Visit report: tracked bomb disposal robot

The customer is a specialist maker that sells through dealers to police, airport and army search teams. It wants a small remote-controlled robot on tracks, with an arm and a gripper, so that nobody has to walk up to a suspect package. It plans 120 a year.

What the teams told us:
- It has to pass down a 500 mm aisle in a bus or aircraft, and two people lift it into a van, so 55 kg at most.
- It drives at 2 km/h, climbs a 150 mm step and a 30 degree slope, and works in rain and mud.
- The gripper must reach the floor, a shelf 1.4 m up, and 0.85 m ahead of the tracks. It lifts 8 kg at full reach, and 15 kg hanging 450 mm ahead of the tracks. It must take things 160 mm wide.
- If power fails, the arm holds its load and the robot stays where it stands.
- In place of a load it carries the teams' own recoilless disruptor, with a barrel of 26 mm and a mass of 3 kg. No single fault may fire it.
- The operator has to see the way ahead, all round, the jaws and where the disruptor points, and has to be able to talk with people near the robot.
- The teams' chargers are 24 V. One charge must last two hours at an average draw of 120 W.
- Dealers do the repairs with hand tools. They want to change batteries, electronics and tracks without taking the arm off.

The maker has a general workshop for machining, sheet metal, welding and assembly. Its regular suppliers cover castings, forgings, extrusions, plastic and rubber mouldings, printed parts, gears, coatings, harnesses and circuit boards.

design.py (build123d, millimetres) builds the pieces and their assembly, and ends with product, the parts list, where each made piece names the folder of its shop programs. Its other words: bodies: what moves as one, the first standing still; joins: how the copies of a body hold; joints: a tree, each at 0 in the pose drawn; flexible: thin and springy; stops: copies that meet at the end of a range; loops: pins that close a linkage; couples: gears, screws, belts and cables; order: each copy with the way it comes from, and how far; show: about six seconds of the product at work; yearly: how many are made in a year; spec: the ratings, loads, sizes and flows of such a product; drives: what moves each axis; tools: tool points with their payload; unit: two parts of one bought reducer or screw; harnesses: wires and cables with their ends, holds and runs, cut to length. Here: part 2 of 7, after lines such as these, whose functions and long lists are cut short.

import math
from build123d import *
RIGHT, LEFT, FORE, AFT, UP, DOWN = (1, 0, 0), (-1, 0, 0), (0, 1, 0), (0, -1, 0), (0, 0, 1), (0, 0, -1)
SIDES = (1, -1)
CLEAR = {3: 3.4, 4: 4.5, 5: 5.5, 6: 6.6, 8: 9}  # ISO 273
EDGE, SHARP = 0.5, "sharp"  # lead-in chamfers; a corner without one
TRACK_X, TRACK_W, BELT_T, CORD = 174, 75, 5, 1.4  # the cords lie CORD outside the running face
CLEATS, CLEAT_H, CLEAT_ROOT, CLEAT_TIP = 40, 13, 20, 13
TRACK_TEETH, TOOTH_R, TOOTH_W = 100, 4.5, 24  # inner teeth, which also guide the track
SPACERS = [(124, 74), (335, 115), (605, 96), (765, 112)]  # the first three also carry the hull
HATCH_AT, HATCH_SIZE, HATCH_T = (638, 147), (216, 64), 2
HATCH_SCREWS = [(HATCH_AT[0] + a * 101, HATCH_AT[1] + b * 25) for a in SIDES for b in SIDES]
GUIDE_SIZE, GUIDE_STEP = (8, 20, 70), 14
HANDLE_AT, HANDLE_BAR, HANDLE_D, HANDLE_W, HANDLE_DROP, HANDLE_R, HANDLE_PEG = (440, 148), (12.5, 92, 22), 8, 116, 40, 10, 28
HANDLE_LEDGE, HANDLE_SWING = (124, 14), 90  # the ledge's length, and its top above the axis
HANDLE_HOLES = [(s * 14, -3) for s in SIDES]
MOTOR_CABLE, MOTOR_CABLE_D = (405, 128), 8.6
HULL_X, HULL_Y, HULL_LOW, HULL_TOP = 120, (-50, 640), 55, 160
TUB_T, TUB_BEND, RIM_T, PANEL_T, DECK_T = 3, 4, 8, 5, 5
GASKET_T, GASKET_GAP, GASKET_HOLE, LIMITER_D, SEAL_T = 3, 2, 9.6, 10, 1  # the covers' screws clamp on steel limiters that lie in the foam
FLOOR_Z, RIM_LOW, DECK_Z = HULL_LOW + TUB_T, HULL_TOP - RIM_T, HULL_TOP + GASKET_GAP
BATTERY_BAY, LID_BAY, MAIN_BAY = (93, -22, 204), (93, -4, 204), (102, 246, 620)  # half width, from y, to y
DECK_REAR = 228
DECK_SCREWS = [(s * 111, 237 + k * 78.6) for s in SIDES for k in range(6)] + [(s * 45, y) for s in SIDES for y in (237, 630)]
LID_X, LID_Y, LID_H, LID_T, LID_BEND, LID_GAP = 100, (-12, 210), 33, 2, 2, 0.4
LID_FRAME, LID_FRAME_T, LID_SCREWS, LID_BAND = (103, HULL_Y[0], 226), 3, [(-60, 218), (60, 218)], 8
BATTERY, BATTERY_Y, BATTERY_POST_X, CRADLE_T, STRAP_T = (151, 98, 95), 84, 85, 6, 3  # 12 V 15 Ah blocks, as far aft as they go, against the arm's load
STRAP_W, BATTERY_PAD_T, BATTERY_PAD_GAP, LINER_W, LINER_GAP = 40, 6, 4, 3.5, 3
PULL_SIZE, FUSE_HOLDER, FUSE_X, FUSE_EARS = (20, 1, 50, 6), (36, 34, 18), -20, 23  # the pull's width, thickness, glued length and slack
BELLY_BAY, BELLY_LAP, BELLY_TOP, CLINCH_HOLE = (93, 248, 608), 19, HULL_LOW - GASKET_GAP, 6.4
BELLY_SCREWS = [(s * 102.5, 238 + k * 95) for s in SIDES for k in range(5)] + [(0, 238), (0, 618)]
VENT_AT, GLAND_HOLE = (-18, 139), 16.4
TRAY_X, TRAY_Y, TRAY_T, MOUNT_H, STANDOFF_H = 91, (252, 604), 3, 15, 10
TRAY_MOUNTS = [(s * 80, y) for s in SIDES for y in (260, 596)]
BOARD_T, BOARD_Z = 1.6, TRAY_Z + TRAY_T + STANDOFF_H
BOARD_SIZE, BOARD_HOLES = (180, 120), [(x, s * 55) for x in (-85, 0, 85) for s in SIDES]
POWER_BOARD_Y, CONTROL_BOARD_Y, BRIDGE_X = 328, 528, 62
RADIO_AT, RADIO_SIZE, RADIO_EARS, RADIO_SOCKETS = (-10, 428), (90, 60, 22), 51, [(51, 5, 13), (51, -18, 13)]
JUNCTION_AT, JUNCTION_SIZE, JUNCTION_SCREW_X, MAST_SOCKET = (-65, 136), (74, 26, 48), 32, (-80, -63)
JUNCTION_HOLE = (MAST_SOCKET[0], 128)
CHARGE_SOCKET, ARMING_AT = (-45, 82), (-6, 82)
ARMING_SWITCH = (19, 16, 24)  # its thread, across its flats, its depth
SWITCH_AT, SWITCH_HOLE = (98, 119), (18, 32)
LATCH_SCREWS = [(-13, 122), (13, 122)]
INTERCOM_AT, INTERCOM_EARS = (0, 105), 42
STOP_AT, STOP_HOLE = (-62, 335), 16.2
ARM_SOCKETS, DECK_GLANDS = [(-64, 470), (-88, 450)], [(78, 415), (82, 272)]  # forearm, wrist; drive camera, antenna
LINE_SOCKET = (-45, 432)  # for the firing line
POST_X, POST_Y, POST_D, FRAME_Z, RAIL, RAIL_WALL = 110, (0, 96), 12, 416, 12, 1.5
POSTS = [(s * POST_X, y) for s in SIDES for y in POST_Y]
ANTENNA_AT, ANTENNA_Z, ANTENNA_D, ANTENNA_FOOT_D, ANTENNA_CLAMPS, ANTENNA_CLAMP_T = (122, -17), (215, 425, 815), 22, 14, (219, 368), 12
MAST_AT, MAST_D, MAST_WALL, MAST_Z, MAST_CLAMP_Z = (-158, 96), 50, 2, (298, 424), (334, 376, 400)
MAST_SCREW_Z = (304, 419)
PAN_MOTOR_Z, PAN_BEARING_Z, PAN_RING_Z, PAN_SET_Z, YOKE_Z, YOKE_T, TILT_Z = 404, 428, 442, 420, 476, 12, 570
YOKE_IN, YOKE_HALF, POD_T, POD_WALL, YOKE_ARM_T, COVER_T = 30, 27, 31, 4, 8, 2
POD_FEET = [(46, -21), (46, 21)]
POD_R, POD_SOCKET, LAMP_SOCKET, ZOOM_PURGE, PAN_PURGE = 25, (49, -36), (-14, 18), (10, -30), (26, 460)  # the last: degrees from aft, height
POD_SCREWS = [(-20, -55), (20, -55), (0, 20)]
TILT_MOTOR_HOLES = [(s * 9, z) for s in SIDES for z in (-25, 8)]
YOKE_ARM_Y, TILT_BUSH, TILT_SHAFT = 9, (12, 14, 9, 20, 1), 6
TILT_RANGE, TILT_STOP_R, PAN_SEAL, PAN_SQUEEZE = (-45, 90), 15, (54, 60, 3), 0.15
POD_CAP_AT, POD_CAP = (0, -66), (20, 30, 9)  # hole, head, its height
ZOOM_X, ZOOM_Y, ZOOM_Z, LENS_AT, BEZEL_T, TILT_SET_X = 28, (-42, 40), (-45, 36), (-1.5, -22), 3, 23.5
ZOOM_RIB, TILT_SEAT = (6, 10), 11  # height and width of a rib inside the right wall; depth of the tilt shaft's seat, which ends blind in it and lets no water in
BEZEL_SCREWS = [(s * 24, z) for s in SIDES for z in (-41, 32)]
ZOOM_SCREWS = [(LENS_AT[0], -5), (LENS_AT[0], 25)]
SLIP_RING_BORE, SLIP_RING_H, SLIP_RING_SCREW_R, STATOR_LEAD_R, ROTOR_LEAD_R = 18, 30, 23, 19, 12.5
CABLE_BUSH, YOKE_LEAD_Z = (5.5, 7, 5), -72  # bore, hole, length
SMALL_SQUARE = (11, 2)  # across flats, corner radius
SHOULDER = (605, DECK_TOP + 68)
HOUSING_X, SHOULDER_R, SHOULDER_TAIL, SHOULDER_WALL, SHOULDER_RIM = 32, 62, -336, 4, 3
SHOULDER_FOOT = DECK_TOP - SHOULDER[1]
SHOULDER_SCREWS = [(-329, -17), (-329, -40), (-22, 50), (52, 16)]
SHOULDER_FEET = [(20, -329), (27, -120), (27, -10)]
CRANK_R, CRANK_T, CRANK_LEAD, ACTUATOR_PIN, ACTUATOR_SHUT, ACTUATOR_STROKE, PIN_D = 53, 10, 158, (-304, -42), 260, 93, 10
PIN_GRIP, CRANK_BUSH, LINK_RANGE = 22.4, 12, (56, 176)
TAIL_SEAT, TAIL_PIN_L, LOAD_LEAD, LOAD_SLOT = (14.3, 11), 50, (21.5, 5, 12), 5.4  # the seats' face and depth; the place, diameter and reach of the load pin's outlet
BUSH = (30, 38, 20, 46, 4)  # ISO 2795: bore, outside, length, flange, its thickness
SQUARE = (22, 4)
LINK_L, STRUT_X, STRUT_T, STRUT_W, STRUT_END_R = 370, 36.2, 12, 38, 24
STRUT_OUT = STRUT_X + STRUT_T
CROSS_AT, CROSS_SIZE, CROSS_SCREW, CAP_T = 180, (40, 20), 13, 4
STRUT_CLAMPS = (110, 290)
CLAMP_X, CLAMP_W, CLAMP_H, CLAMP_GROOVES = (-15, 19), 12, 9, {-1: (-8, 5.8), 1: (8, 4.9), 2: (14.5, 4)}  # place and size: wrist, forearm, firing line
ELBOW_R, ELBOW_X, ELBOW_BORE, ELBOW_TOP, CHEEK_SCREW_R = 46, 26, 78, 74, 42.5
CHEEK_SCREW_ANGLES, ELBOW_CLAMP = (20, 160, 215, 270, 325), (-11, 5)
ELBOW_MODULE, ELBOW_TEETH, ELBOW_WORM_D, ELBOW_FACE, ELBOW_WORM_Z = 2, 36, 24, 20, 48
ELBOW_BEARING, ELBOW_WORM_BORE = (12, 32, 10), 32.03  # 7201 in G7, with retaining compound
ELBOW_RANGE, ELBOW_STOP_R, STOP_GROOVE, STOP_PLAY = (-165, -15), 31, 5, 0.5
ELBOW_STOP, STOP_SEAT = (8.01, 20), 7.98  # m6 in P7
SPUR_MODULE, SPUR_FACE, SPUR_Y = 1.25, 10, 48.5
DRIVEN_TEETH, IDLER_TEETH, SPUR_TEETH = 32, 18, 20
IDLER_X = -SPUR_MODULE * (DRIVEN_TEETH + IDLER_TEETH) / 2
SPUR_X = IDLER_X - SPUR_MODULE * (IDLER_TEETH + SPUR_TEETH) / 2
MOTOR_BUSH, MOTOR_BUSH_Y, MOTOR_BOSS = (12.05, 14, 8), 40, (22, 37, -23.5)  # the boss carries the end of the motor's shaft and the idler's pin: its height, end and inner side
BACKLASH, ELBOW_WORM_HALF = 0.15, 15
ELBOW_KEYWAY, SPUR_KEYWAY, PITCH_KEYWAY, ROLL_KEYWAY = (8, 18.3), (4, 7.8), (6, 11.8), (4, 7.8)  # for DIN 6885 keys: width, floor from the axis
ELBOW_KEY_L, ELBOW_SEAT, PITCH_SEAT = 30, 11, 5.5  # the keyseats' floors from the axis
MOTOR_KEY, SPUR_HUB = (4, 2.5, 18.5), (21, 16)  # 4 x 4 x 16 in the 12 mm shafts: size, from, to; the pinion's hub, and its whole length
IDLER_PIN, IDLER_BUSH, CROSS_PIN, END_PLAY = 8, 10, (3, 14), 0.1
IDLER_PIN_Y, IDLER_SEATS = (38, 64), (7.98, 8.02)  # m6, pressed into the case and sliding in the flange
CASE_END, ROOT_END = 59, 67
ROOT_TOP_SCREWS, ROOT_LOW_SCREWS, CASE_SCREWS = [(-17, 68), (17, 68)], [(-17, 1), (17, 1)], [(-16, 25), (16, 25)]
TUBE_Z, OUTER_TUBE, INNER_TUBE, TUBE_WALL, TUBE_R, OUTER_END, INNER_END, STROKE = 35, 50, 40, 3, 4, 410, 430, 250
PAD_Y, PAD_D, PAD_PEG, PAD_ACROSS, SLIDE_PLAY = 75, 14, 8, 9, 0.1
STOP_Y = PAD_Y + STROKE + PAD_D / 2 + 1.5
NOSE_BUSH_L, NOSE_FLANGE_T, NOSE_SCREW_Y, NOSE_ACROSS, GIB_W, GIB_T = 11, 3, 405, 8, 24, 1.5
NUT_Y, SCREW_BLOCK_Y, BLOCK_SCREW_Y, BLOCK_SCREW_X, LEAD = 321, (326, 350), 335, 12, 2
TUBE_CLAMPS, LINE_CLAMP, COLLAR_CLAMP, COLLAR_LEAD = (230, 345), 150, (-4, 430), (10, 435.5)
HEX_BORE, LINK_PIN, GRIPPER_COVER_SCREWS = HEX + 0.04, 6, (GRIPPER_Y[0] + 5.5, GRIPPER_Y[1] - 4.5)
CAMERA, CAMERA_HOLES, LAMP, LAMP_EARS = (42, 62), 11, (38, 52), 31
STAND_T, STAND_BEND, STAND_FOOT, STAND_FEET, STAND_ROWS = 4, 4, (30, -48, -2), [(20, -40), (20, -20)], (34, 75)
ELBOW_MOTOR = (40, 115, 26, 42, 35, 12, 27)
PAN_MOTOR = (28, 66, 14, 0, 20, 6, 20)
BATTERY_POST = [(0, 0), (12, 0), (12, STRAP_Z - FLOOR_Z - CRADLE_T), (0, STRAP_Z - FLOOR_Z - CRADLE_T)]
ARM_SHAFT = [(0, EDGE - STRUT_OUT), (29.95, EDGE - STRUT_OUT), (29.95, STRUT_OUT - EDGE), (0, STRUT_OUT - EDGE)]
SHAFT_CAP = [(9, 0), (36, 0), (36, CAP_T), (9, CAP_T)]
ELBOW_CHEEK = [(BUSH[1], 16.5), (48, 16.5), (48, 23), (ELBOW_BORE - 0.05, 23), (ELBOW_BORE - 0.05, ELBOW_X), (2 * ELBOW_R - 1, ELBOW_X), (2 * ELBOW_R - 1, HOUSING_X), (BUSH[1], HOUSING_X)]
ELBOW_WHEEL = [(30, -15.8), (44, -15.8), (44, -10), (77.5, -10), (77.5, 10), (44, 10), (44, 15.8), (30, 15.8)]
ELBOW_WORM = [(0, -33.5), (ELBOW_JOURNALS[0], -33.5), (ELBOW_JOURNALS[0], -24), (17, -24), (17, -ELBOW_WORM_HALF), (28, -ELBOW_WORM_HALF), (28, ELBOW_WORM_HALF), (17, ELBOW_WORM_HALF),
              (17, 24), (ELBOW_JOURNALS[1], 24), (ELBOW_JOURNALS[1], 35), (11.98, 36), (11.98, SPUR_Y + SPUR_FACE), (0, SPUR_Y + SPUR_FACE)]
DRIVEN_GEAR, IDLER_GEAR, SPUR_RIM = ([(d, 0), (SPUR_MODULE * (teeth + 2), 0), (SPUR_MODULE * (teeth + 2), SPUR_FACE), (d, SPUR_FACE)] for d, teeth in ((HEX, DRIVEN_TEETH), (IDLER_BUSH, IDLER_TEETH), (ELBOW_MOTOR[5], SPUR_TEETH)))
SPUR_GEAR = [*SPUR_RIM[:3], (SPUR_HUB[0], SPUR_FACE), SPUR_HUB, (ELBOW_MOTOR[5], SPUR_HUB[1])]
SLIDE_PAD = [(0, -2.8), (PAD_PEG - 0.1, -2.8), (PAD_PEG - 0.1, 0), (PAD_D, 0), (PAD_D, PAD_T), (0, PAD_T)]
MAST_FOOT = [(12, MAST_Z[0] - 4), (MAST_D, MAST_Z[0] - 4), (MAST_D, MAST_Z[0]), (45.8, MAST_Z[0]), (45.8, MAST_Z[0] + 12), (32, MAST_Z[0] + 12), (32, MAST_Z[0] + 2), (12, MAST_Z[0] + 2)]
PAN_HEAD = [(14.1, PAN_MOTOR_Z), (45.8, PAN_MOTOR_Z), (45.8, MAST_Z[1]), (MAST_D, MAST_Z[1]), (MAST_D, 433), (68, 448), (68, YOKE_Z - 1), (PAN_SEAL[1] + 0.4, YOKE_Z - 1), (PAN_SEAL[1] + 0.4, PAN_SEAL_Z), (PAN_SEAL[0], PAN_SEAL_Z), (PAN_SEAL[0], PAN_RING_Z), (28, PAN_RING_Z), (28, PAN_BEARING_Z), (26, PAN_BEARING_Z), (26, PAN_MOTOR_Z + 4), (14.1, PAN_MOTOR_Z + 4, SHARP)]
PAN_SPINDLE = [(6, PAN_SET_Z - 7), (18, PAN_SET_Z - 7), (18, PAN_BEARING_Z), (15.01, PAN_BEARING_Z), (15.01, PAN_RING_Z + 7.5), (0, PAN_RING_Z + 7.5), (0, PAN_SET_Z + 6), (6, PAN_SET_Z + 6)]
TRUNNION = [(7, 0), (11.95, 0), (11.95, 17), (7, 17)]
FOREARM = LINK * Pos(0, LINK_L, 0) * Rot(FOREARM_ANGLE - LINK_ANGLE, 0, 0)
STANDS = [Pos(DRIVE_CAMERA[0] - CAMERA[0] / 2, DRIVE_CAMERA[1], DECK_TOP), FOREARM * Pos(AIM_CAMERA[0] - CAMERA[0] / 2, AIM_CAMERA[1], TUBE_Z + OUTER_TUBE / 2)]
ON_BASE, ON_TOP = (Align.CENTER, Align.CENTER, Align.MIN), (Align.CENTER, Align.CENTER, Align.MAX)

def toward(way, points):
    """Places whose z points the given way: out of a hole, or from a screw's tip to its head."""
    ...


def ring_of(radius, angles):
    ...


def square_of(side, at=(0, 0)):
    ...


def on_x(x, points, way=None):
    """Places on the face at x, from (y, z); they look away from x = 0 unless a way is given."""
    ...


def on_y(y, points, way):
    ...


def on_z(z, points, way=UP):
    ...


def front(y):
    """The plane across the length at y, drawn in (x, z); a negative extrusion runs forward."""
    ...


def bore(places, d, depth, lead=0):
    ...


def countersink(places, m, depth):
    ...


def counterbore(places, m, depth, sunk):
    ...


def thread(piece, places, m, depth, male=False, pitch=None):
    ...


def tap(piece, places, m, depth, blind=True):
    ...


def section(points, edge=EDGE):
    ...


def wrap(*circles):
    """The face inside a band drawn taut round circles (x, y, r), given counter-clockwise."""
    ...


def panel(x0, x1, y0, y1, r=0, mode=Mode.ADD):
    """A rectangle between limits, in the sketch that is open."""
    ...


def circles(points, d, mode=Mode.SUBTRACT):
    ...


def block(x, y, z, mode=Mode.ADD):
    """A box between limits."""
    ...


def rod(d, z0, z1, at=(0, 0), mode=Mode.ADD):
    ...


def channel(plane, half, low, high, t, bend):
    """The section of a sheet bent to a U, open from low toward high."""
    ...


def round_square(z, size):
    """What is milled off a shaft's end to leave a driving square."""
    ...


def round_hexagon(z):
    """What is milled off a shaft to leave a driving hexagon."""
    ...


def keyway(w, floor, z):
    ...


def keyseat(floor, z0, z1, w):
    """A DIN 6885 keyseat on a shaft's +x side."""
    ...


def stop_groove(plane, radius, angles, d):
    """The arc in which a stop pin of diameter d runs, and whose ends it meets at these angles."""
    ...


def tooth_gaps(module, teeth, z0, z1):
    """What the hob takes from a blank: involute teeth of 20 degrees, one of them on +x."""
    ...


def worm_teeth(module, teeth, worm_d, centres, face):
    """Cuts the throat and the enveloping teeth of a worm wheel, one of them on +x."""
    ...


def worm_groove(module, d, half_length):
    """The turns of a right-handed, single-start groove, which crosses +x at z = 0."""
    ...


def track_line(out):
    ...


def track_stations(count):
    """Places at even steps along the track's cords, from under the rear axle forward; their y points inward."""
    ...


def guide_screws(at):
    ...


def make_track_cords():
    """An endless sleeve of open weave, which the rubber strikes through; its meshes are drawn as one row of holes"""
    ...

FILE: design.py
def make_track():
    """Moulded round its cords, in one piece with its cleats and teeth."""
    back = BELT_T - CORD
    with BuildPart() as track:
        with BuildSketch(Plane.YZ):
            add(track_line(BELT_T))
            with Locations(track_stations(CLEATS)):
                Polygon((-CLEAT_ROOT / 2, 2 - back), (-CLEAT_TIP / 2, -back - CLEAT_H), (CLEAT_TIP / 2, -back - CLEAT_H), (CLEAT_ROOT / 2, 2 - back), align=None)
            add(track_line(0), mode=Mode.SUBTRACT)
        extrude(amount=TRACK_W / 2, both=True)
        with BuildSketch(Plane.YZ), Locations([place * Pos(0, CORD) for place in track_stations(TRACK_TEETH)]):
            Circle(TOOTH_R)
        extrude(amount=TOOTH_W / 2, both=True)
        add(make_track_cords(), mode=Mode.SUBTRACT)
    return track.part


def make_hatch():
    with BuildPart() as hatch:
        with BuildSketch(Plane.YZ):
            RectangleRounded(*HATCH_SIZE, 4)
            circles([(y - HATCH_AT[0], z - HATCH_AT[1]) for y, z in HATCH_SCREWS], CLEAR[4])
        extrude(amount=HATCH_T / 2, both=True)
    return hatch.part


def make_belt_guide():
    t, w, h = GUIDE_SIZE
    with BuildPart() as guide:
        with BuildSketch(Plane.YZ):
            panel(-w / 2, w / 2, -9, h - 9, 5)
            circles(guide_screws((0, 0)), CLEAR[5])
        extrude(amount=t / 2, both=True)
    return guide.part


def make_handle_bar():
    """Its top runs on over the handle's legs, and stops them when they stand straight out."""
    (t, length, h), (ledge, top), groove = HANDLE_BAR, HANDLE_LEDGE, HANDLE_D + 0.4
    with BuildPart() as bar:
        with BuildSketch(Plane.YZ):
            panel(-ledge / 2, ledge / 2, -h / 2, top, 2)
            for s in SIDES:
                panel(s * length / 2, s * ledge, -h, groove / 2, 3, Mode.SUBTRACT)
        extrude(amount=t)
        with BuildSketch(Plane.YZ), Locations((-length / 2, 0), (length / 2, 0)):
            SlotOverall(2 * (length / 2 - HANDLE_PEG + 5), groove)
        extrude(amount=groove, mode=Mode.SUBTRACT)
        countersink(on_x(t, HANDLE_HOLES), 6, t)
    return bar.part


def make_handle():
    with BuildPart() as handle:
        with BuildLine(Plane.YZ) as path:
            FilletPolyline((HANDLE_PEG, 0), (HANDLE_W / 2, 0), (HANDLE_W / 2, -HANDLE_DROP), (-HANDLE_W / 2, -HANDLE_DROP), (-HANDLE_W / 2, 0), (-HANDLE_PEG, 0), radius=HANDLE_R)
        with BuildSketch(front(HANDLE_PEG)):
            Circle(HANDLE_D / 2)
        sweep(path=path.line)
    return handle.part


# ---------------------------------------------------------------- hull

def make_hull_tub():
    with BuildPart() as tub:
        extrude(channel(front(HULL_Y[1] - PANEL_T), HULL_X, HULL_LOW, RIM_LOW, TUB_T, TUB_BEND), HULL_Y[1] - HULL_Y[0] - 2 * PANEL_T, dir=AFT)
        with BuildSketch(Plane.XY.offset(HULL_LOW)):
            panel(-BELLY_BAY[0], *BELLY_BAY, 6)
            circles(BELLY_SCREWS, CLINCH_HOLE, Mode.ADD)
        extrude(amount=TUB_T, mode=Mode.SUBTRACT)
        for s in SIDES:
            bore(on_x(s * HULL_X, SPACERS[:3]), CLEAR[8], TUB_T)
            bore(on_x(s * HULL_X, [MOTOR_CABLE, VENT_AT]), GLAND_HOLE, TUB_T)
        bore(on_z(FLOOR_Z, [(s * BATTERY_POST_X, BATTERY_Y) for s in SIDES]), CLEAR[5], TUB_T)
    return tub.part


def belly_outline():
    half, y0, y1 = BELLY_BAY
    with BuildSketch() as outline:
        panel(-half - BELLY_LAP, half + BELLY_LAP, y0 - BELLY_LAP, y1 + BELLY_LAP, 9)
    return outline.sketch


def make_belly_plate():
    """Comes down with the tray, so that boards, radio and fuses are changed with deck and arm in place"""
    with BuildPart() as plate:
        with BuildSketch():
            add(belly_outline())
            circles(BELLY_SCREWS, CLEAR[5])
            circles(TRAY_MOUNTS, CLEAR[4])
        extrude(amount=TUB_T)
    return plate.part


def make_belly_gasket():
    with BuildPart() as gasket:
        with BuildSketch():
            add(belly_outline())
            panel(-BELLY_BAY[0], *BELLY_BAY, 6, Mode.SUBTRACT)
            circles(BELLY_SCREWS, GASKET_HOLE)
        extrude(amount=GASKET_T)
    return gasket.part


def end_panel():
    r = TUB_BEND + TUB_T
    with BuildSketch(Plane.XZ) as outline:
        add(wrap((r - HULL_X, HULL_LOW + r, r), (HULL_X - r, HULL_LOW + r, r), (HULL_X, RIM_LOW, 0), (-HULL_X, RIM_LOW, 0)))
    return outline.sketch


def make_rear_panel():
    with BuildPart() as rear:
        extrude(end_panel(), PANEL_T, dir=FORE)
        with BuildSketch(Plane.XZ):
            with Locations(ARMING_AT):
                Circle(ARMING_SWITCH[0] / 2 + 0.15)
                Rectangle(ARMING_SWITCH[1] + 0.3, 2 * ARMING_SWITCH[0], mode=Mode.INTERSECT)
            with Locations(SWITCH_AT):
                RectangleRounded(*SWITCH_HOLE, 1)
        extrude(amount=-PANEL_T, mode=Mode.SUBTRACT)
        bore(on_y(0, [JUNCTION_HOLE], AFT), 13, PANEL_T)
        tap("Rear panel", on_y(0, [CHARGE_SOCKET], AFT), 16, PANEL_T, blind=False)
        tap("Rear panel", on_y(0, LATCH_SCREWS + [(JUNCTION_AT[0] + s * JUNCTION_SCREW_X, JUNCTION_AT[1]) for s in SIDES], AFT), 4, PANEL_T, blind=False)
    return rear.part


def make_front_panel():
    with BuildPart() as bow:
        extrude(end_panel(), PANEL_T, dir=AFT)
        bore(on_y(0, [INTERCOM_AT], FORE), 12, PANEL_T)
        tap("Front panel", on_y(0, [(s * INTERCOM_EARS, INTERCOM_AT[1]) for s in SIDES], FORE), 4, PANEL_T, blind=False)
    return bow.part


def make_hull_rim():
    with BuildPart() as rim:
        with BuildSketch():
            panel(-HULL_X, HULL_X, *HULL_Y)
            for half, y0, y1 in (BATTERY_BAY, MAIN_BAY):
                panel(-half, half, y0, y1, 6, Mode.SUBTRACT)
            circles(POSTS, CLEAR[6])
        extrude(amount=RIM_T)
        tap("Hull rim", on_z(RIM_T, DECK_SCREWS + LID_SCREWS), 5, RIM_T, blind=False)
    return rim.part


def make_deck():
    y = SHOULDER[0]
    with BuildPart() as deck:
        with BuildSketch():
            panel(-HULL_X, HULL_X, DECK_REAR, HULL_Y[1], 3)
            panel(-27.5, 27.5, y - 320, y - 138, 4, Mode.SUBTRACT)  # the actuator's motor hangs through here
            panel(-15, 15, y - 150, y - 40, 4, Mode.SUBTRACT)
            circles(DECK_SCREWS + [(s * x, y + dy) for s in SIDES for x, dy in SHOULDER_FEET], CLEAR[5])
            circles([STOP_AT], STOP_HOLE)
        extrude(amount=DECK_T)
        tap("Deck", on_z(DECK_T, ARM_SOCKETS), 16, DECK_T, blind=False)
        tap("Deck", on_z(DECK_T, [*DECK_GLANDS, LINE_SOCKET]), 12, DECK_T, blind=False)
        tap("Deck", [Pos(0, 0, -DECK_Z) * STANDS[0] * Pos(*foot) for foot in STAND_FEET], 3, DECK_T, blind=False)
    return deck.part


def make_deck_gasket():
    with BuildPart() as gasket:
        with BuildSketch():
            panel(-HULL_X, HULL_X, DECK_REAR, HULL_Y[1], 3)
            panel(-MAIN_BAY[0], *MAIN_BAY, 6, Mode.SUBTRACT)
            circles(DECK_SCREWS, GASKET_HOLE)
        extrude(amount=GASKET_T)
    return gasket.part


def make_lid_gasket():
    """A narrow band round the bay, with a tab round each limiter."""
    half, y0, y1 = BATTERY_BAY
    with BuildPart() as gasket:
        with BuildSketch():
            panel(-half - LID_BAND, half + LID_BAND, y0 - LID_BAND, y1 + LID_BAND, 6 + LID_BAND)
            for x, _ in LID_SCREWS:
                panel(x - LID_BAND, x + LID_BAND, y1, LID_FRAME[2], 6)
            panel(-half, *BATTERY_BAY, 6, Mode.SUBTRACT)
            circles(LID_SCREWS, GASKET_HOLE)
        extrude(amount=GASKET_T)
    return gasket.part


def make_lid_frame():
    with BuildPart() as frame:
        with BuildSketch():
            panel(-LID_FRAME[0], *LID_FRAME, 4)
            panel(-LID_BAY[0], *LID_BAY, 6, Mode.SUBTRACT)
            circles(LID_SCREWS, CLEAR[5])
        extrude(amount=LID_FRAME_T)
    return frame.part


def make_battery_lid():
    """A folded pan; the end walls stop just short of the side walls, and the corners are welded shut. The beads are not drawn"""
    half, corner = (LID_Y[1] - LID_Y[0]) / 2, LID_T + LID_BEND
    with BuildPart() as lid:
        extrude(channel(Plane.XZ, LID_X, LID_H, 0, LID_T, LID_BEND), half - corner - 1, both=True)
        extrude(channel(Plane.YZ, half, LID_H, 0, LID_T, LID_BEND), LID_X - corner - 1, both=True)
        for s in SIDES:
            block((LID_GAP + LID_T - LID_X, LID_X - LID_T - LID_GAP), (s * half, s * (half - LID_T)), (0, LID_H - corner - 1))
            block((s * LID_X, s * (LID_X - LID_T)), (LID_T - half, half - LID_T), (0, LID_H - corner - 1))
    return lid.part


def round_batteries(gap):
    return BATTERY[0] + 2 * gap, 2 * BATTERY[1] + 2 * gap


def make_battery_liner():
    """Takes up the blocks' tolerance in length and width."""
    with BuildPart() as liner:
        Box(*round_batteries(LINER_GAP), CRADLE_T, align=ON_BASE)
        Box(*round_batteries(LINER_GAP - LINER_W), CRADLE_T, align=ON_BASE, mode=Mode.SUBTRACT)
    return liner.part


def make_battery_cradle():
    with BuildPart() as cradle:
        with BuildSketch():
            RectangleRounded(2 * BATTERY_POST_X + 15, 2 * BATTERY[1] + 16, 6)
            Rectangle(*round_batteries(LINER_GAP), mode=Mode.SUBTRACT)
            circles([(s * BATTERY_POST_X, 0) for s in SIDES], CLEAR[5])
        extrude(amount=CRADLE_T)
    return cradle.part


def make_battery_post():
    with BuildPart() as post:
        revolve(section(BATTERY_POST), Axis.Z)
        tap("Battery post", on_z(BATTERY_POST[-1][1], [(0, 0)]) + on_z(0, [(0, 0)], DOWN), 5, 13)
    return post.part


def make_battery_strap():
    with BuildPart() as strap:
        with BuildSketch():
            RectangleRounded(2 * BATTERY_POST_X + 14, STRAP_W, 4)
            circles([(s * BATTERY_POST_X, 0) for s in SIDES], CLEAR[5])
        extrude(amount=STRAP_T)
        tap("Battery strap", on_z(STRAP_T, [(FUSE_X + s * FUSE_EARS, 0) for s in SIDES]), 4, STRAP_T, blind=False)
    return strap.part


def make_battery_pad():
    """Takes up the blocks' tolerance in height."""
    with BuildPart() as pad:
        Box(BATTERY[0], STRAP_W, BATTERY_PAD_T, align=ON_BASE)
    return pad.part


def board_holes():
    return [(x, at + y) for at in (POWER_BOARD_Y, CONTROL_BOARD_Y) for x, y in BOARD_HOLES]


def make_electronics_tray():
    with BuildPart() as tray:
        with BuildSketch():
            panel(-TRAY_X, TRAY_X, *TRAY_Y, 5)
            with Locations((0, POWER_BOARD_Y), (0, CONTROL_BOARD_Y)):
                RectangleRounded(110, 80, 10, mode=Mode.SUBTRACT)
            circles(TRAY_MOUNTS, CLEAR[4])
            circles(board_holes(), CLEAR[3])
        extrude(amount=TRAY_T)
        tap("Electronics tray", on_z(TRAY_T, [(RADIO_AT[0] + s * RADIO_EARS, RADIO_AT[1] + s * 20) for s in SIDES]), 3, TRAY_T, blind=False)
    return tray.part


def make_control_board():
    with BuildPart() as board:
        with BuildSketch():
            Rectangle(*BOARD_SIZE)
            circles(BOARD_HOLES, 3.2)
        extrude(amount=BOARD_T)
    return board.part


def make_power_board():
    with BuildPart() as board:
        add(make_control_board())
        bore(on_z(BOARD_T, [(a * BRIDGE_X + b * 8, 38) for a in SIDES for b in SIDES]), 3, BOARD_T)  # pegs of the track motors' sockets
    return board.part


def make_junction_box():
    w, depth, h = JUNCTION_SIZE
    with BuildPart() as box:
        with BuildSketch(Plane.XZ):
            RectangleRounded(w, h, 3)
        extrude(amount=depth)
        with BuildSketch(Plane.XZ):
            panel(-27, 27, 3 - h / 2, h / 2 - 6, 5.5)
        extrude(amount=depth - 3, mode=Mode.SUBTRACT)
        counterbore(on_y(-depth, [(s * JUNCTION_SCREW_X, 0) for s in SIDES], AFT), 4, depth, 6)
        tap("Junction box", on_z(h / 2, [(MAST_SOCKET[0] - JUNCTION_AT[0], MAST_SOCKET[1] - HULL_Y[0])]), 12, 6, blind=False)
    return box.part


def stand_leg():
    """The upright of a camera stand, in (y, z)."""
    return wrap(*((y, STAND_T + STAND_BEND, 0) for y in STAND_FOOT[1:]), (14, STAND_ROWS[0], 8), (LAMP_EARS - 1, STAND_ROWS[1], 8), (-40, STAND_ROWS[1], 8))


def make_camera_stand():
    corner = STAND_T + STAND_BEND
    with BuildPart() as stand:
        with BuildSketch(front(STAND_FOOT[2])) as foot:
            panel(-STAND_T, STAND_FOOT[0], 0, 20)
            fillet(foot.vertices().sort_by_distance((-STAND_T, 0))[0], corner)
            panel(0, 40, STAND_T, 30, STAND_BEND, Mode.SUBTRACT)
            panel(-10, 40, corner, 30, mode=Mode.SUBTRACT)
        extrude(amount=STAND_FOOT[2] - STAND_FOOT[1])
        with BuildSketch(Plane.YZ):
            add(stand_leg())
            circles([(s * CAMERA_HOLES, z) for s in SIDES for z in STAND_ROWS], CLEAR[4])
        extrude(amount=-STAND_T)
        bore(on_z(STAND_T, STAND_FEET), CLEAR[3], STAND_T)
        tap("Camera stand", on_x(0, [(s * LAMP_EARS - 1, STAND_ROWS[1]) for s in SIDES], RIGHT), 4, STAND_T, blind=False)
    return stand.part


# ---------------------------------------------------------------- rear frame and camera mast

def make_frame_post():
    with BuildPart() as post:
        rod(POST_D, 0, FRAME_Z - RAIL / 2 - HULL_TOP)
        tap("Frame post", on_z(0, [(0, 0)], DOWN), 6, 15)
    return post.part


def make_frame_rail(length=2 * POST_X):
    with BuildPart() as rail:
        with BuildSketch():
            Trapezoid(length + RAIL, RAIL, 45)
        extrude(amount=RAIL / 2, both=True)
        Box(2 * length, RAIL - 2 * RAIL_WALL, RAIL - 2 * RAIL_WALL, mode=Mode.SUBTRACT)
        bore(on_z(-RAIL / 2, [(0, 0)], DOWN), 3, RAIL_WALL)  # vent for welding
    return rail.part


def make_frame_tie():
    return make_frame_rail(POST_Y[1] - POST_Y[0])


def make_antenna_clamp():
    """Flat on its inner side, where the battery lid is lifted past it."""
    rod_at = (ANTENNA_AT[0] - POST_X, ANTENNA_AT[1])
    with BuildPart() as clamp:
        with BuildSketch():
            add(wrap((*rod_at, 13), (0, POST_Y[1], 12), (0, POST_Y[0], 12)))
            panel(-20, LID_X + 1 - POST_X, -50, 150, mode=Mode.SUBTRACT)
            circles([(0, y) for y in POST_Y], POST_D + 0.2)
            circles([rod_at], ANTENNA_FOOT_D)
        extrude(amount=ANTENNA_CLAMP_T)
        tap("Antenna clamp", on_y(POST_Y[1] + 12, [(0, ANTENNA_CLAMP_T / 2)], FORE) + on_y(rod_at[1] - 13, [(rod_at[0], ANTENNA_CLAMP_T / 2)], AFT), 5, 7, blind=False)
    return clamp.part


def make_mast_clamp():
    low, ring, top = MAST_CLAMP_Z
    post = -POST_X - MAST_AT[0]
    with BuildPart() as clamp:
        with BuildSketch(Plane.XY.offset(ring)) as outline:
            Circle(MAST_D / 2 + 5)
            panel(0, post + 13, -13, 13, 5)
            panel(-11, 11, 0, 42, 2)
            fillet([v for v in outline.vertices() if abs(math.hypot(v.X, v.Y) - MAST_D / 2 - 5) < 1e-4 and abs(v.Y) > 1], 6)
            Circle(MAST_D / 2, mode=Mode.SUBTRACT)
            panel(-3, 3, 0, 50, mode=Mode.SUBTRACT)
        extrude(amount=top - ring)
        with BuildSketch(Plane.XY.offset(low)):
            panel(post - 21, post + 13, -13, 13, 5)
        extrude(amount=ring - low)
        bore(on_z(top, [(post, 0)]), POST_D + 0.2, top - low)
        tap("Mast clamp", on_x(post + 13, [(0, low + 12), (0, top - 12)]), 6, 8, blind=False)
        bore(on_x(-11, [(35, top - 12)]), CLEAR[5], 8)
        tap("Mast clamp", on_x(11, [(35, top - 12)]), 5, 8, blind=False)
    return clamp.part


def mast_screws(z, r=MAST_D / 2):
    return on_y(r, [(0, z)], FORE) + on_y(-r, [(0, z)], AFT)


def make_mast_tube():
    with BuildPart() as tube:
        rod(MAST_D, *MAST_Z)
        rod(MAST_D - 2 * MAST_WALL, *MAST_Z, mode=Mode.SUBTRACT)
        for z in MAST_SCREW_Z:
            bore(mast_screws(z), CLEAR[4], 2 * MAST_WALL)
    return tube.part


def make_mast_foot():
    with BuildPart() as foot:
        revolve(section(MAST_FOOT), Axis.Z)
        thread("Mast foot", on_z(MAST_Z[0] - 4, [(0, 0)], DOWN), 12, 6)
        tap("Mast foot", mast_screws(MAST_SCREW_Z[0], 22.9), 4, 7.2, blind=False)
    return foot.part


def pan_purge():
    return Rot(0, 0, PAN_PURGE[0]) * on_y(-max(d for d, *_ in PAN_HEAD) / 2, [(0, PAN_PURGE[1])], AFT)[0]


def make_pan_head():
    with BuildPart() as head:
        revolve(section(PAN_HEAD), Axis.Z)
        bore(on_z(PAN_MOTOR_Z + 4, ring_of(PAN_MOTOR[4] / 2, range(45, 360, 90))), CLEAR[3], 4)
        bore(on_z(PAN_RING_Z, [(-STATOR_LEAD_R, 0)]), 5.5, PAN_RING_Z - PAN_MOTOR_Z)  # way for the slip ring's leads
        bore(on_x(MAST_D / 2, [(0, PAN_SET_Z)]), 5, 13)  # reaches the spindle's set screw; the tube covers it
        tap("Pan head", on_z(PAN_RING_Z, ring_of(SLIP_RING_SCREW_R, (90, 270))), 3, 7)
        tap("Pan head", mast_screws(MAST_SCREW_Z[1], 22.9), 4, 10.2, blind=False)
        tap("Pan head", [pan_purge()], 5, 7.2, blind=False)
    return head.part


def make_pan_seal():
    """Oiled felt, on which the yoke turns."""
    with BuildPart() as seal:
        rod(PAN_SEAL[1], 0, PAN_SEAL[2])
        rod(PAN_SEAL[0], 0, PAN_SEAL[2], mode=Mode.SUBTRACT)
    return seal.part


def make_pan_spindle():
    with BuildPart() as spindle:
        revolve(section(PAN_SPINDLE), Axis.Z)
        extrude(round_square(PAN_RING_Z - 0.3, SMALL_SQUARE), 10, mode=Mode.SUBTRACT)
        tap("Pan spindle", on_z(PAN_SPINDLE[5][1], [(0, 0)]), 5, 14)
        tap("Pan spindle", on_x(9, [(0, PAN_SET_Z)]), 4, 7, blind=False)
    return spindle.part


def make_yoke_base():
    with BuildPart() as base:
        with BuildSketch(Plane.XY.offset(YOKE_Z)):
            add(wrap((0, 0, 34), (YOKE_IN + POD_T - 3, 3 - YOKE_HALF, 3), (YOKE_IN + POD_T - 3, YOKE_HALF - 3, 3)))
            panel(-50, -YOKE_IN, -50, 50, mode=Mode.SUBTRACT)
        extrude(amount=YOKE_T)
        rod(SLIP_RING_BORE, PAN_RING_Z, YOKE_Z)
        with BuildSketch(Plane.XY.offset(PAN_RING_Z)):
            RectangleRounded(SMALL_SQUARE[0], *SMALL_SQUARE)
        extrude(amount=8, mode=Mode.SUBTRACT)
        counterbore(on_z(YOKE_Z + YOKE_T, [(0, 0)]), 5, YOKE_Z + YOKE_T - PAN_RING_Z, 6)
        tap("Yoke base", on_z(YOKE_Z + YOKE_T, [(0, ROTOR_LEAD_R)]), 3, YOKE_T, blind=False)  # for the screw whose tip drives the slip ring's rotor
        bore(on_z(YOKE_Z + YOKE_T, [(0, -ROTOR_LEAD_R - 1)]), 7, YOKE_T)
        bore(on_z(YOKE_Z + YOKE_T, POD_FEET), CLEAR[4], YOKE_T)
        tap("Yoke base", on_x(-YOKE_IN, [(s * YOKE_ARM_Y, YOKE_Z + YOKE_T / 2) for s in SIDES]), 4, 10)
    return base.part


def pod_outline():
    foot = YOKE_Z + YOKE_T - TILT_Z
    return wrap((-YOKE_HALF, foot, 0), (YOKE_HALF, foot, 0), (0, 0, POD_R))


def pod_socket():
    """Square to the pod's leaning back."""
    drop = TILT_Z - YOKE_Z - YOKE_T
    lean = math.degrees(math.atan2(YOKE_HALF, drop) - math.asin(POD_R / math.hypot(YOKE_HALF, drop)))
    return Rot(-lean, 0, 0) * Location(Plane((POD_SOCKET[0], -POD_R, POD_SOCKET[1]), (-0.4, 0, 1), AFT))


def make_tilt_pod():
    """The yoke's right arm, which houses the tilt motor."""
    foot = YOKE_Z + YOKE_T - TILT_Z
    with BuildPart() as pod:
        with BuildSketch(Plane.YZ.offset(YOKE_IN)):
            add(pod_outline())
        extrude(amount=POD_T)
        with BuildSketch(Plane.YZ.offset(YOKE_IN + POD_WALL)):
            panel(-17, 17, foot + 3, 16.5, 5.5)
        extrude(amount=POD_T, mode=Mode.SUBTRACT)
        bore(on_x(YOKE_IN, [(0, 0)], LEFT), 11, POD_WALL)
        bore(on_x(YOKE_IN, [(-8, foot + 8)], LEFT), 6, POD_WALL)
        countersink(on_x(YOKE_IN, TILT_MOTOR_HOLES, LEFT), 3, POD_WALL)
        tap("Tilt pod", on_x(YOKE_IN + POD_T, POD_SCREWS), 3, 8)
        tap("Tilt pod", [pod_socket()], 12, 9.5, blind=False)
        tap("Tilt pod", on_z(foot, POD_FEET, DOWN), 4, 10)
    return pod.part


def make_pod_cover():
    with BuildPart() as cover:
        with BuildSketch(Plane.YZ):
            add(pod_outline())
            circles(POD_SCREWS, CLEAR[3])
            circles([POD_CAP_AT], POD_CAP[0])  # reaches the motor's lugs
        extrude(amount=COVER_T)
    return cover.part


def make_yoke_arm():
    foot = YOKE_Z - TILT_Z
    with BuildPart() as arm:
        with BuildSketch(Plane.YZ.offset(-YOKE_IN)):
            add(wrap((-14, foot + 2, 2), (14, foot + 2, 2), (0, 0, 22)))
            circles([(s * YOKE_ARM_Y, foot + YOKE_T / 2) for s in SIDES], CLEAR[4])
        extrude(amount=-YOKE_ARM_T)
        extrude(stop_groove(Plane.YZ.offset(-YOKE_IN), TILT_STOP_R, [180 + at for at in TILT_RANGE], 7), 3, dir=LEFT, mode=Mode.SUBTRACT)  # for the head of the tilt stop
        bore(on_x(-YOKE_IN, [(0, 0)], RIGHT), TILT_BUSH[1], YOKE_ARM_T, EDGE)
        bore(on_x(-YOKE_IN, [(0, YOKE_LEAD_Z)], RIGHT), CABLE_BUSH[1], YOKE_ARM_T, EDGE)  # the camera's leads pass here
    return arm.part


def make_trunnion():
    with BuildPart() as trunnion:
        revolve(section(TRUNNION), Axis.Z)
    return trunnion.part

def make_zoom_housing():
    left, right = 6 - ZOOM_X, ZOOM_X - 9
    with BuildPart() as housing:
        with BuildSketch(front(ZOOM_Y[1])):
            panel(-ZOOM_X, ZOOM_X, *ZOOM_Z, 1)
        extrude(amount=ZOOM_Y[1] - ZOOM_Y[0])
        with BuildSketch(front(ZOOM_Y[1])):
            panel(left, right, ZOOM_Z[0] + 4, -ZOOM_RIB[1] / 2, 8.5)
            panel(left, right, ZOOM_RIB[1] / 2, ZOOM_Z[1] - 5, 8.5)
            panel(left, right - ZOOM_RIB[0], -15, 15)
        extrude(amount=ZOOM_Y[1] - ZOOM_Y[0] - 4, mode=Mode.SUBTRACT)
        bore(on_x(ZOOM_X, [(0, 0)]), TILT_SHAFT, TILT_SEAT, EDGE)
        bore(on_x(-ZOOM_X, [(0, 0)]), TILT_BUSH[0], 6, EDGE)
        tap("Zoom housing", on_x(-ZOOM_X, [(-TILT_STOP_R, 0)]), 4, 6, blind=False)
        bore(on_z(ZOOM_Z[1], [(TILT_SET_X, 0)]), 5.5, 24)
        tap("Zoom housing", on_z(ZOOM_Z[1] - 24, [(TILT_SET_X, 0)]), 5, 10.5, blind=False)
        tap("Zoom housing", on_z(ZOOM_Z[1], [(0, s * LAMP_EARS) for s in SIDES]), 4, 5, blind=False)
        tap("Zoom housing", on_y(ZOOM_Y[1], BEZEL_SCREWS, FORE), 3, 8)
        tap("Zoom housing", on_y(ZOOM_Y[0], [ZOOM_PURGE], AFT), 5, 4, blind=False)
        bore(on_z(ZOOM_Z[0], ZOOM_SCREWS, DOWN), CLEAR[3], 4)
    return housing.part


def make_zoom_bezel():
    with BuildPart() as bezel:
        with BuildSketch(Plane.XZ):
            panel(-ZOOM_X, ZOOM_X, *ZOOM_Z, 1)
            circles(BEZEL_SCREWS, CLEAR[3])
            circles([LENS_AT], 28)
        extrude(amount=-BEZEL_T)
    return bezel.part


# ---------------------------------------------------------------- shoulder and lower link

def shoulder_shell(name, s):
    """Half of the housing that carries the shoulder shaft and takes the actuator's thrust."""
    foot, wall, inside = SHOULDER_FOOT, SHOULDER_RIM, HOUSING_X - SHOULDER_WALL
    with BuildPart() as shell:
        with BuildSketch(Plane.YZ) as outline:
            add(wrap((0, 0, SHOULDER_R), (-SHOULDER_R, foot, 0), (SHOULDER_R - 24, foot + 24, 24)))
            add(wrap((SHOULDER_TAIL, foot, 0), (0, foot, 0), (0, 5, 0), (SHOULDER_TAIL + 10, -17, 10)))
            fillet(outline.vertices().sort_by_distance((-SHOULDER_R, 4))[0], 10)
        extrude(amount=s * HOUSING_X)
        with BuildSketch(Plane.YZ) as room:
            add(wrap((0, 0, SHOULDER_R - wall), (-40, foot + wall, 0), (SHOULDER_R - 24, foot + 24, 24 - wall)))
            add(wrap((SHOULDER_TAIL + 14, foot - 10, 0), (5, foot - 10, 0), (5, 1, 0), (SHOULDER_TAIL + 22, -18, 8)))
            circles(SHOULDER_SCREWS[2:], 13)
            fillet([v for v in room.vertices() if abs(math.hypot(v.X, v.Y) - SHOULDER_R + wall) < 1e-4 and any(math.dist((v.X, v.Y), p) < 7 for p in SHOULDER_SCREWS)], 5.5)
        extrude(amount=s * inside, mode=Mode.SUBTRACT)
        with BuildSketch(Plane.YZ.offset(s * inside)):
            Circle(25)
        extrude(amount=-s * 11.5)
        with BuildSketch(Plane.YZ.offset(s * inside)):
            panel(SHOULDER_TAIL + 8, ACTUATOR_PIN[0] + 12, foot, -24)
            panel(SHOULDER_TAIL + 14, 0, -30, 0, 6, Mode.SUBTRACT)
        extrude(amount=-s * 13.7)
        with BuildSketch(Plane.YZ.offset(s * inside)):
            panel(-135, 11, foot, foot + 20)
            panel(5, 40, foot + wall, 0, 6, Mode.SUBTRACT)
        extrude(amount=-s * 6)
        bore(on_x(s * HOUSING_X, [(0, 0)]), BUSH[1], HOUSING_X, EDGE)
        bore(on_x(s * TAIL_SEAT[0], [ACTUATOR_PIN], (-s, 0, 0)), PIN_D, TAIL_SEAT[1], EDGE)
        tap(name, on_z(foot, [(s * x, y) for x, y in SHOULDER_FEET], DOWN), 5, 13)
    return shell.part


def make_right_bracket():
    with BuildPart() as bracket:
        add(shoulder_shell("Right bracket", 1))
        with BuildSketch(Plane.YZ.offset(TAIL_SEAT[0])):  # clocks the load pin, and takes its lead down into the hull
            panel(ACTUATOR_PIN[0] - LOAD_SLOT / 2, ACTUATOR_PIN[0] + LOAD_SLOT / 2, SHOULDER_FOOT, ACTUATOR_PIN[1])
        extrude(amount=TAIL_SEAT[1], mode=Mode.SUBTRACT)
        tap("Right bracket", on_x(0, SHOULDER_SCREWS, LEFT), 5, 13)
    return bracket.part


def make_left_bracket():
    with BuildPart() as bracket:
        add(shoulder_shell("Left bracket", -1))
        counterbore(on_x(-HOUSING_X, SHOULDER_SCREWS), 5, HOUSING_X, 7)
    return bracket.part


def make_shoulder_shaft(name="Shoulder shaft"):
    with BuildPart() as shaft:
        revolve(section(ARM_SHAFT), Axis.Z)
        for s in SIDES:
            extrude(round_square(s * STRUT_X, SQUARE), s * STRUT_T, mode=Mode.SUBTRACT)
            tap(name, on_z(s * (STRUT_OUT - EDGE), [(0, 0)], (0, 0, s)), 8, 18)
    return shaft.part


def make_elbow_shaft():
    with BuildPart() as shaft:
        add(make_shoulder_shaft("Elbow shaft"))
        extrude(keyseat(ELBOW_SEAT, -ELBOW_KEY_L / 2, ELBOW_KEY_L / 2, ELBOW_KEYWAY[0]), 10, mode=Mode.SUBTRACT)
    return shaft.part


def make_crank():
    """Clocked to its shaft's squares in a jig, welded in 2.5 mm bevels and dressed flush, as the rod's fork passes close by; the bevels are not drawn"""
    with BuildPart() as crank:
        with BuildSketch(Plane.YZ):
            add(wrap((0, 0, 23), (CRANK_R, 0, 10.5)))
            circles([(0, 0)], 30.2)
            circles([(CRANK_R, 0)], CRANK_BUSH)
        extrude(amount=CRANK_T / 2, both=True)
    return crank.part


def make_strut():
    with BuildPart() as strut:
        with BuildSketch(Plane.YZ) as outline:
            panel(0, LINK_L, -STRUT_W / 2, STRUT_W / 2)
            circles([(0, 0), (LINK_L, 0)], 2 * STRUT_END_R, Mode.ADD)
            fillet([v for v in outline.vertices() if abs(abs(v.Y) - STRUT_W / 2) < 1e-4], 40)
            with Locations((0, 0), (LINK_L, 0)):
                RectangleRounded(SQUARE[0], *SQUARE, mode=Mode.SUBTRACT)
            circles([(CROSS_AT + s * CROSS_SCREW, 0) for s in SIDES], CLEAR[6])
            circles([(LINK_L - ELBOW_STOP_R, 0)], STOP_SEAT)
        extrude(amount=STRUT_T / 2, both=True)
        tap("Strut", on_x(STRUT_T / 2, [(y, 0) for y in STRUT_CLAMPS]), 3, STRUT_T, blind=False)
    return strut.part


def make_cross_piece():
    with BuildPart() as cross:
        Box(2 * STRUT_X, *CROSS_SIZE)
        bore(on_z(CROSS_SIZE[1] / 2, [(-14, 0), (14, 0)]), 16, CROSS_SIZE[1])
        for s in SIDES:
            tap("Cross piece", on_x(s * STRUT_X, [(-CROSS_SCREW, 0), (CROSS_SCREW, 0)]), 6, 15)
    return cross.part


def make_shaft_cap():
    with BuildPart() as cap:
        revolve(section(SHAFT_CAP), Axis.Z)
    return cap.part


def make_cable_clamp():
    with BuildPart() as clamp:
        with BuildSketch():
            panel(*CLAMP_X, -CLAMP_W / 2, CLAMP_W / 2, 2)
        extrude(amount=CLAMP_H)
        for x, groove in CLAMP_GROOVES.values():
            with Locations((x, 0)):
                Box(groove, CLAMP_W, groove, align=ON_BASE, mode=Mode.SUBTRACT)
        bore(on_z(CLAMP_H, [(0, 0)]), CLEAR[3], CLAMP_H)
    return clamp.part


# ---------------------------------------------------------------- elbow

def make_elbow_housing():
    worm_mouth = on_y(ELBOW_R, [(0, ELBOW_WORM_Z)], FORE)
    with BuildPart() as housing:
        with BuildSketch(Plane.YZ):
            add(wrap((0, 0, ELBOW_R), (ELBOW_R, ELBOW_TOP, 0), (-22, ELBOW_TOP - 20, 20)))
        extrude(amount=ELBOW_X, both=True)
        for s in SIDES:
            bore(on_x(s * ELBOW_X, [(0, 0)]), ELBOW_BORE, ELBOW_X, EDGE)
            tap("Elbow housing", on_x(s * ELBOW_X, ring_of(CHEEK_SCREW_R, CHEEK_SCREW_ANGLES)), 3, 8)
        with BuildSketch(Plane.YZ.offset(-ELBOW_X)):  # clears the gear case's boss
            panel(MOTOR_BOSS[1] - 2.5, 2 * ELBOW_R, ELBOW_WORM_Z - MOTOR_BOSS[0] / 2 - 2, ELBOW_WORM_Z + MOTOR_BOSS[0] / 2 + 2, 5.5)
        extrude(amount=ELBOW_X + MOTOR_BOSS[2] + EDGE, mode=Mode.SUBTRACT)
        bore(worm_mouth, ELBOW_WORM_BORE, ELBOW_R + 34, EDGE)
        bore(worm_mouth, 24, ELBOW_R + 35)
        tap("Elbow housing", on_y(ELBOW_R, ROOT_TOP_SCREWS, FORE), 6, 16)
        tap("Elbow housing", on_y(ELBOW_R, CASE_SCREWS, FORE), 5, 9.5)
        tap("Elbow housing", on_z(ELBOW_TOP, [ELBOW_CLAMP]), 3, 8)
    return housing.part


def make_elbow_cheek():
    with BuildPart() as cheek:
        revolve(section(ELBOW_CHEEK), Axis.Z)
        bore(on_z(HOUSING_X, ring_of(CHEEK_SCREW_R, CHEEK_SCREW_ANGLES)), CLEAR[3], HOUSING_X - ELBOW_X)
        extrude(stop_groove(Plane.XY.offset(HOUSING_X), ELBOW_STOP_R, [180 - at for at in ELBOW_RANGE], ELBOW_STOP[0]), STOP_GROOVE, dir=DOWN, mode=Mode.SUBTRACT)
    return cheek.part


def make_elbow_wheel():
    with BuildPart() as wheel:
        revolve(section(ELBOW_WHEEL, 0), Axis.Z)
        worm_teeth(ELBOW_MODULE, ELBOW_TEETH, ELBOW_WORM_D, ELBOW_WORM_Z, ELBOW_FACE)
        keyway(*ELBOW_KEYWAY, (-20, 20))
    return wheel.part


def make_elbow_worm():
    with BuildPart() as worm:
        revolve(section(ELBOW_WORM), Axis.Z)
        for turn in worm_groove(ELBOW_MODULE, ELBOW_WORM_D, ELBOW_WORM_HALF):
            add(turn, mode=Mode.SUBTRACT)
        extrude(round_hexagon(SPUR_Y), SPUR_FACE, mode=Mode.SUBTRACT)
    return worm.part


def make_driven_gear():
    with BuildPart() as gear:
        revolve(section(DRIVEN_GEAR, 0), Axis.Z)
        add(tooth_gaps(SPUR_MODULE, DRIVEN_TEETH, 0, SPUR_FACE), mode=Mode.SUBTRACT)
        with BuildSketch():
            RegularPolygon(HEX_BORE / 2, 6, major_radius=False)
        extrude(amount=SPUR_FACE, mode=Mode.SUBTRACT)
    return gear.part


def make_spur_gear():
    with BuildPart() as gear:
        revolve(section(SPUR_GEAR, 0), Axis.Z)
        add(tooth_gaps(SPUR_MODULE, SPUR_TEETH, 0, SPUR_FACE), mode=Mode.SUBTRACT)
        keyway(*SPUR_KEYWAY, (0, SPUR_HUB[1]))
    return gear.part


def make_idler_gear():
    with BuildPart() as gear:
        revolve(section(IDLER_GEAR, 0), Axis.Z)
        add(tooth_gaps(SPUR_MODULE, IDLER_TEETH, 0, SPUR_FACE), mode=Mode.SUBTRACT)
    return gear.part


def case_outline(y):
    with BuildSketch(front(y)) as outline:
        panel(-30, 30, -7, ELBOW_TOP + 2, 5)
        add(wrap((SPUR_X - 14, ELBOW_WORM_Z + 14, 9), (SPUR_X - 14, ELBOW_WORM_Z - 14, 9), (0, ELBOW_WORM_Z - 14, 9), (-25, ELBOW_TOP - 3, 5)))
        fillet(outline.vertices().sort_by_distance((-30, ELBOW_WORM_Z - 23))[0], 6)
    return outline.sketch


def make_gear_case():
    with BuildPart() as case:
        extrude(case_outline(CASE_END), CASE_END - ELBOW_R, dir=AFT)
        with BuildSketch(front(ELBOW_R)):
            circles([(0, ELBOW_WORM_Z)], ELBOW_BEARING[1] - 0.05, Mode.ADD)
        extrude(amount=ELBOW_R - 34 - END_PLAY)
        with BuildSketch(front(ELBOW_R)):
            panel(SPUR_X - MOTOR_BOSS[0] / 2, MOTOR_BOSS[2], ELBOW_WORM_Z - MOTOR_BOSS[0] / 2, ELBOW_WORM_Z + MOTOR_BOSS[0] / 2, 6)
        extrude(amount=ELBOW_R - MOTOR_BOSS[1])
        with BuildSketch(front(CASE_END)):
            SlotCenterPoint((SPUR_X / 2, ELBOW_WORM_Z), (0, ELBOW_WORM_Z), SPUR_GEAR[1][0] + 1.5)
            circles([(0, ELBOW_WORM_Z)], DRIVEN_GEAR[1][0] + 1, Mode.ADD)
        extrude(amount=SPUR_FACE + 1, mode=Mode.SUBTRACT)
        bore(on_y(CASE_END, [(SPUR_X, ELBOW_WORM_Z)], FORE), MOTOR_BUSH[1], CASE_END - MOTOR_BUSH_Y)
        bore(on_y(CASE_END, [(0, ELBOW_WORM_Z)], FORE), 20, 30)
        bore(on_y(CASE_END, [(IDLER_X, ELBOW_WORM_Z)], FORE), IDLER_SEATS[0], CASE_END - MOTOR_BOSS[1])
        bore(on_y(CASE_END, ROOT_TOP_SCREWS, FORE), CLEAR[6], CASE_END - ELBOW_R)
        counterbore(on_y(CASE_END, CASE_SCREWS, FORE), 5, CASE_END - ELBOW_R, 5.2)
        tap("Gear case", on_y(CASE_END, ROOT_LOW_SCREWS, FORE), 6, CASE_END - ELBOW_R, blind=False)
    return case.part


def make_root_flange():
    t, motor = ROOT_END - CASE_END, (SPUR_X, ELBOW_WORM_Z)
    with BuildPart() as flange:
        extrude(case_outline(ROOT_END), t, dir=AFT)
        bore(on_y(ROOT_END, [motor], FORE), ELBOW_MOTOR[2] + 0.1, t)
        bore(on_y(ROOT_END, ROOT_TOP_SCREWS + ROOT_LOW_SCREWS, FORE), CLEAR[6], t)
        bore(on_y(CASE_END, [(IDLER_X, ELBOW_WORM_Z)], AFT), IDLER_SEATS[1], IDLER_PIN_Y[1] - CASE_END + 0.2)
        tap("Root flange", on_y(ROOT_END, square_of(ELBOW_MOTOR[4], motor), FORE), 3, t, blind=False)
        tap("Root flange", on_y(ROOT_END, [(0, TUBE_Z)], FORE), 20, t, blind=False)
    return flange.part


# ---------------------------------------------------------------- telescope

def tube_section(size):
    with BuildSketch(front(ROOT_END)) as tube, Locations((0, TUBE_Z)):
        RectangleRounded(size, size, TUBE_R)
        RectangleRounded(size - 2 * TUBE_WALL, size - 2 * TUBE_WALL, TUBE_R - TUBE_WALL, mode=Mode.SUBTRACT)
    return tube.sketch


def tube_faces(size, y, ways, across=0):
    """Places on the faces of a square tube, to the right of their middle or above it."""
    return [toward(way, [Vector(0, y, TUBE_Z) + Vector(way) * size / 2 + Vector(UP if way[0] else RIGHT) * across])[0] for way in ways]


def tube_pairs(size, y, ways, across):
    return [place for s in SIDES for place in tube_faces(size, y, ways, s * across)]


def slide_pads():
    return tube_pairs(INNER_TUBE, PAD_Y, (UP, DOWN, LEFT, RIGHT), PAD_ACROSS)


def stop_screws():
    """Two pairs whose tips stop the pads at full stroke, two that peg the nose bush, and one that pegs the gib."""
    return tube_pairs(OUTER_TUBE, STOP_Y, (UP, DOWN), PAD_ACROSS) + tube_pairs(OUTER_TUBE, NOSE_SCREW_Y, [RIGHT], NOSE_ACROSS) + tube_faces(OUTER_TUBE, NOSE_SCREW_Y, [LEFT])


def gib_screws(size):
    return tube_pairs(size, NOSE_SCREW_Y, [LEFT], NOSE_ACROSS)


def make_outer_tube():
    with BuildPart() as tube:
        extrude(tube_section(OUTER_TUBE), OUTER_END - ROOT_END, dir=FORE)
        tap("Outer tube", stop_screws(), 3, TUBE_WALL, blind=False)
        tap("Outer tube", on_x(-OUTER_TUBE / 2, [(y, TUBE_Z) for y in TUBE_CLAMPS]) + tube_faces(OUTER_TUBE, LINE_CLAMP, [RIGHT]), 3, TUBE_WALL, blind=False)
        tap("Outer tube", gib_screws(OUTER_TUBE), 4, TUBE_WALL, blind=False)
        tap("Outer tube", [FOREARM.inverse() * STANDS[1] * Pos(*foot) for foot in STAND_FEET], 3, TUBE_WALL, blind=False)
    return tube.part


def block_screws(size):
    return tube_pairs(size, BLOCK_SCREW_Y, (UP, DOWN), BLOCK_SCREW_X)


def make_inner_tube():
    with BuildPart() as tube:
        extrude(tube_section(INNER_TUBE), INNER_END - ROOT_END, dir=FORE)
        bore(slide_pads(), PAD_PEG, TUBE_WALL)
        countersink(block_screws(INNER_TUBE), 3, TUBE_WALL)
    return tube.part


def make_slide_pad():
    """Runs greased; the shim ring on its peg sets the play."""
    with BuildPart() as pad:
        revolve(section(SLIDE_PAD), Axis.Z)
    return pad.part
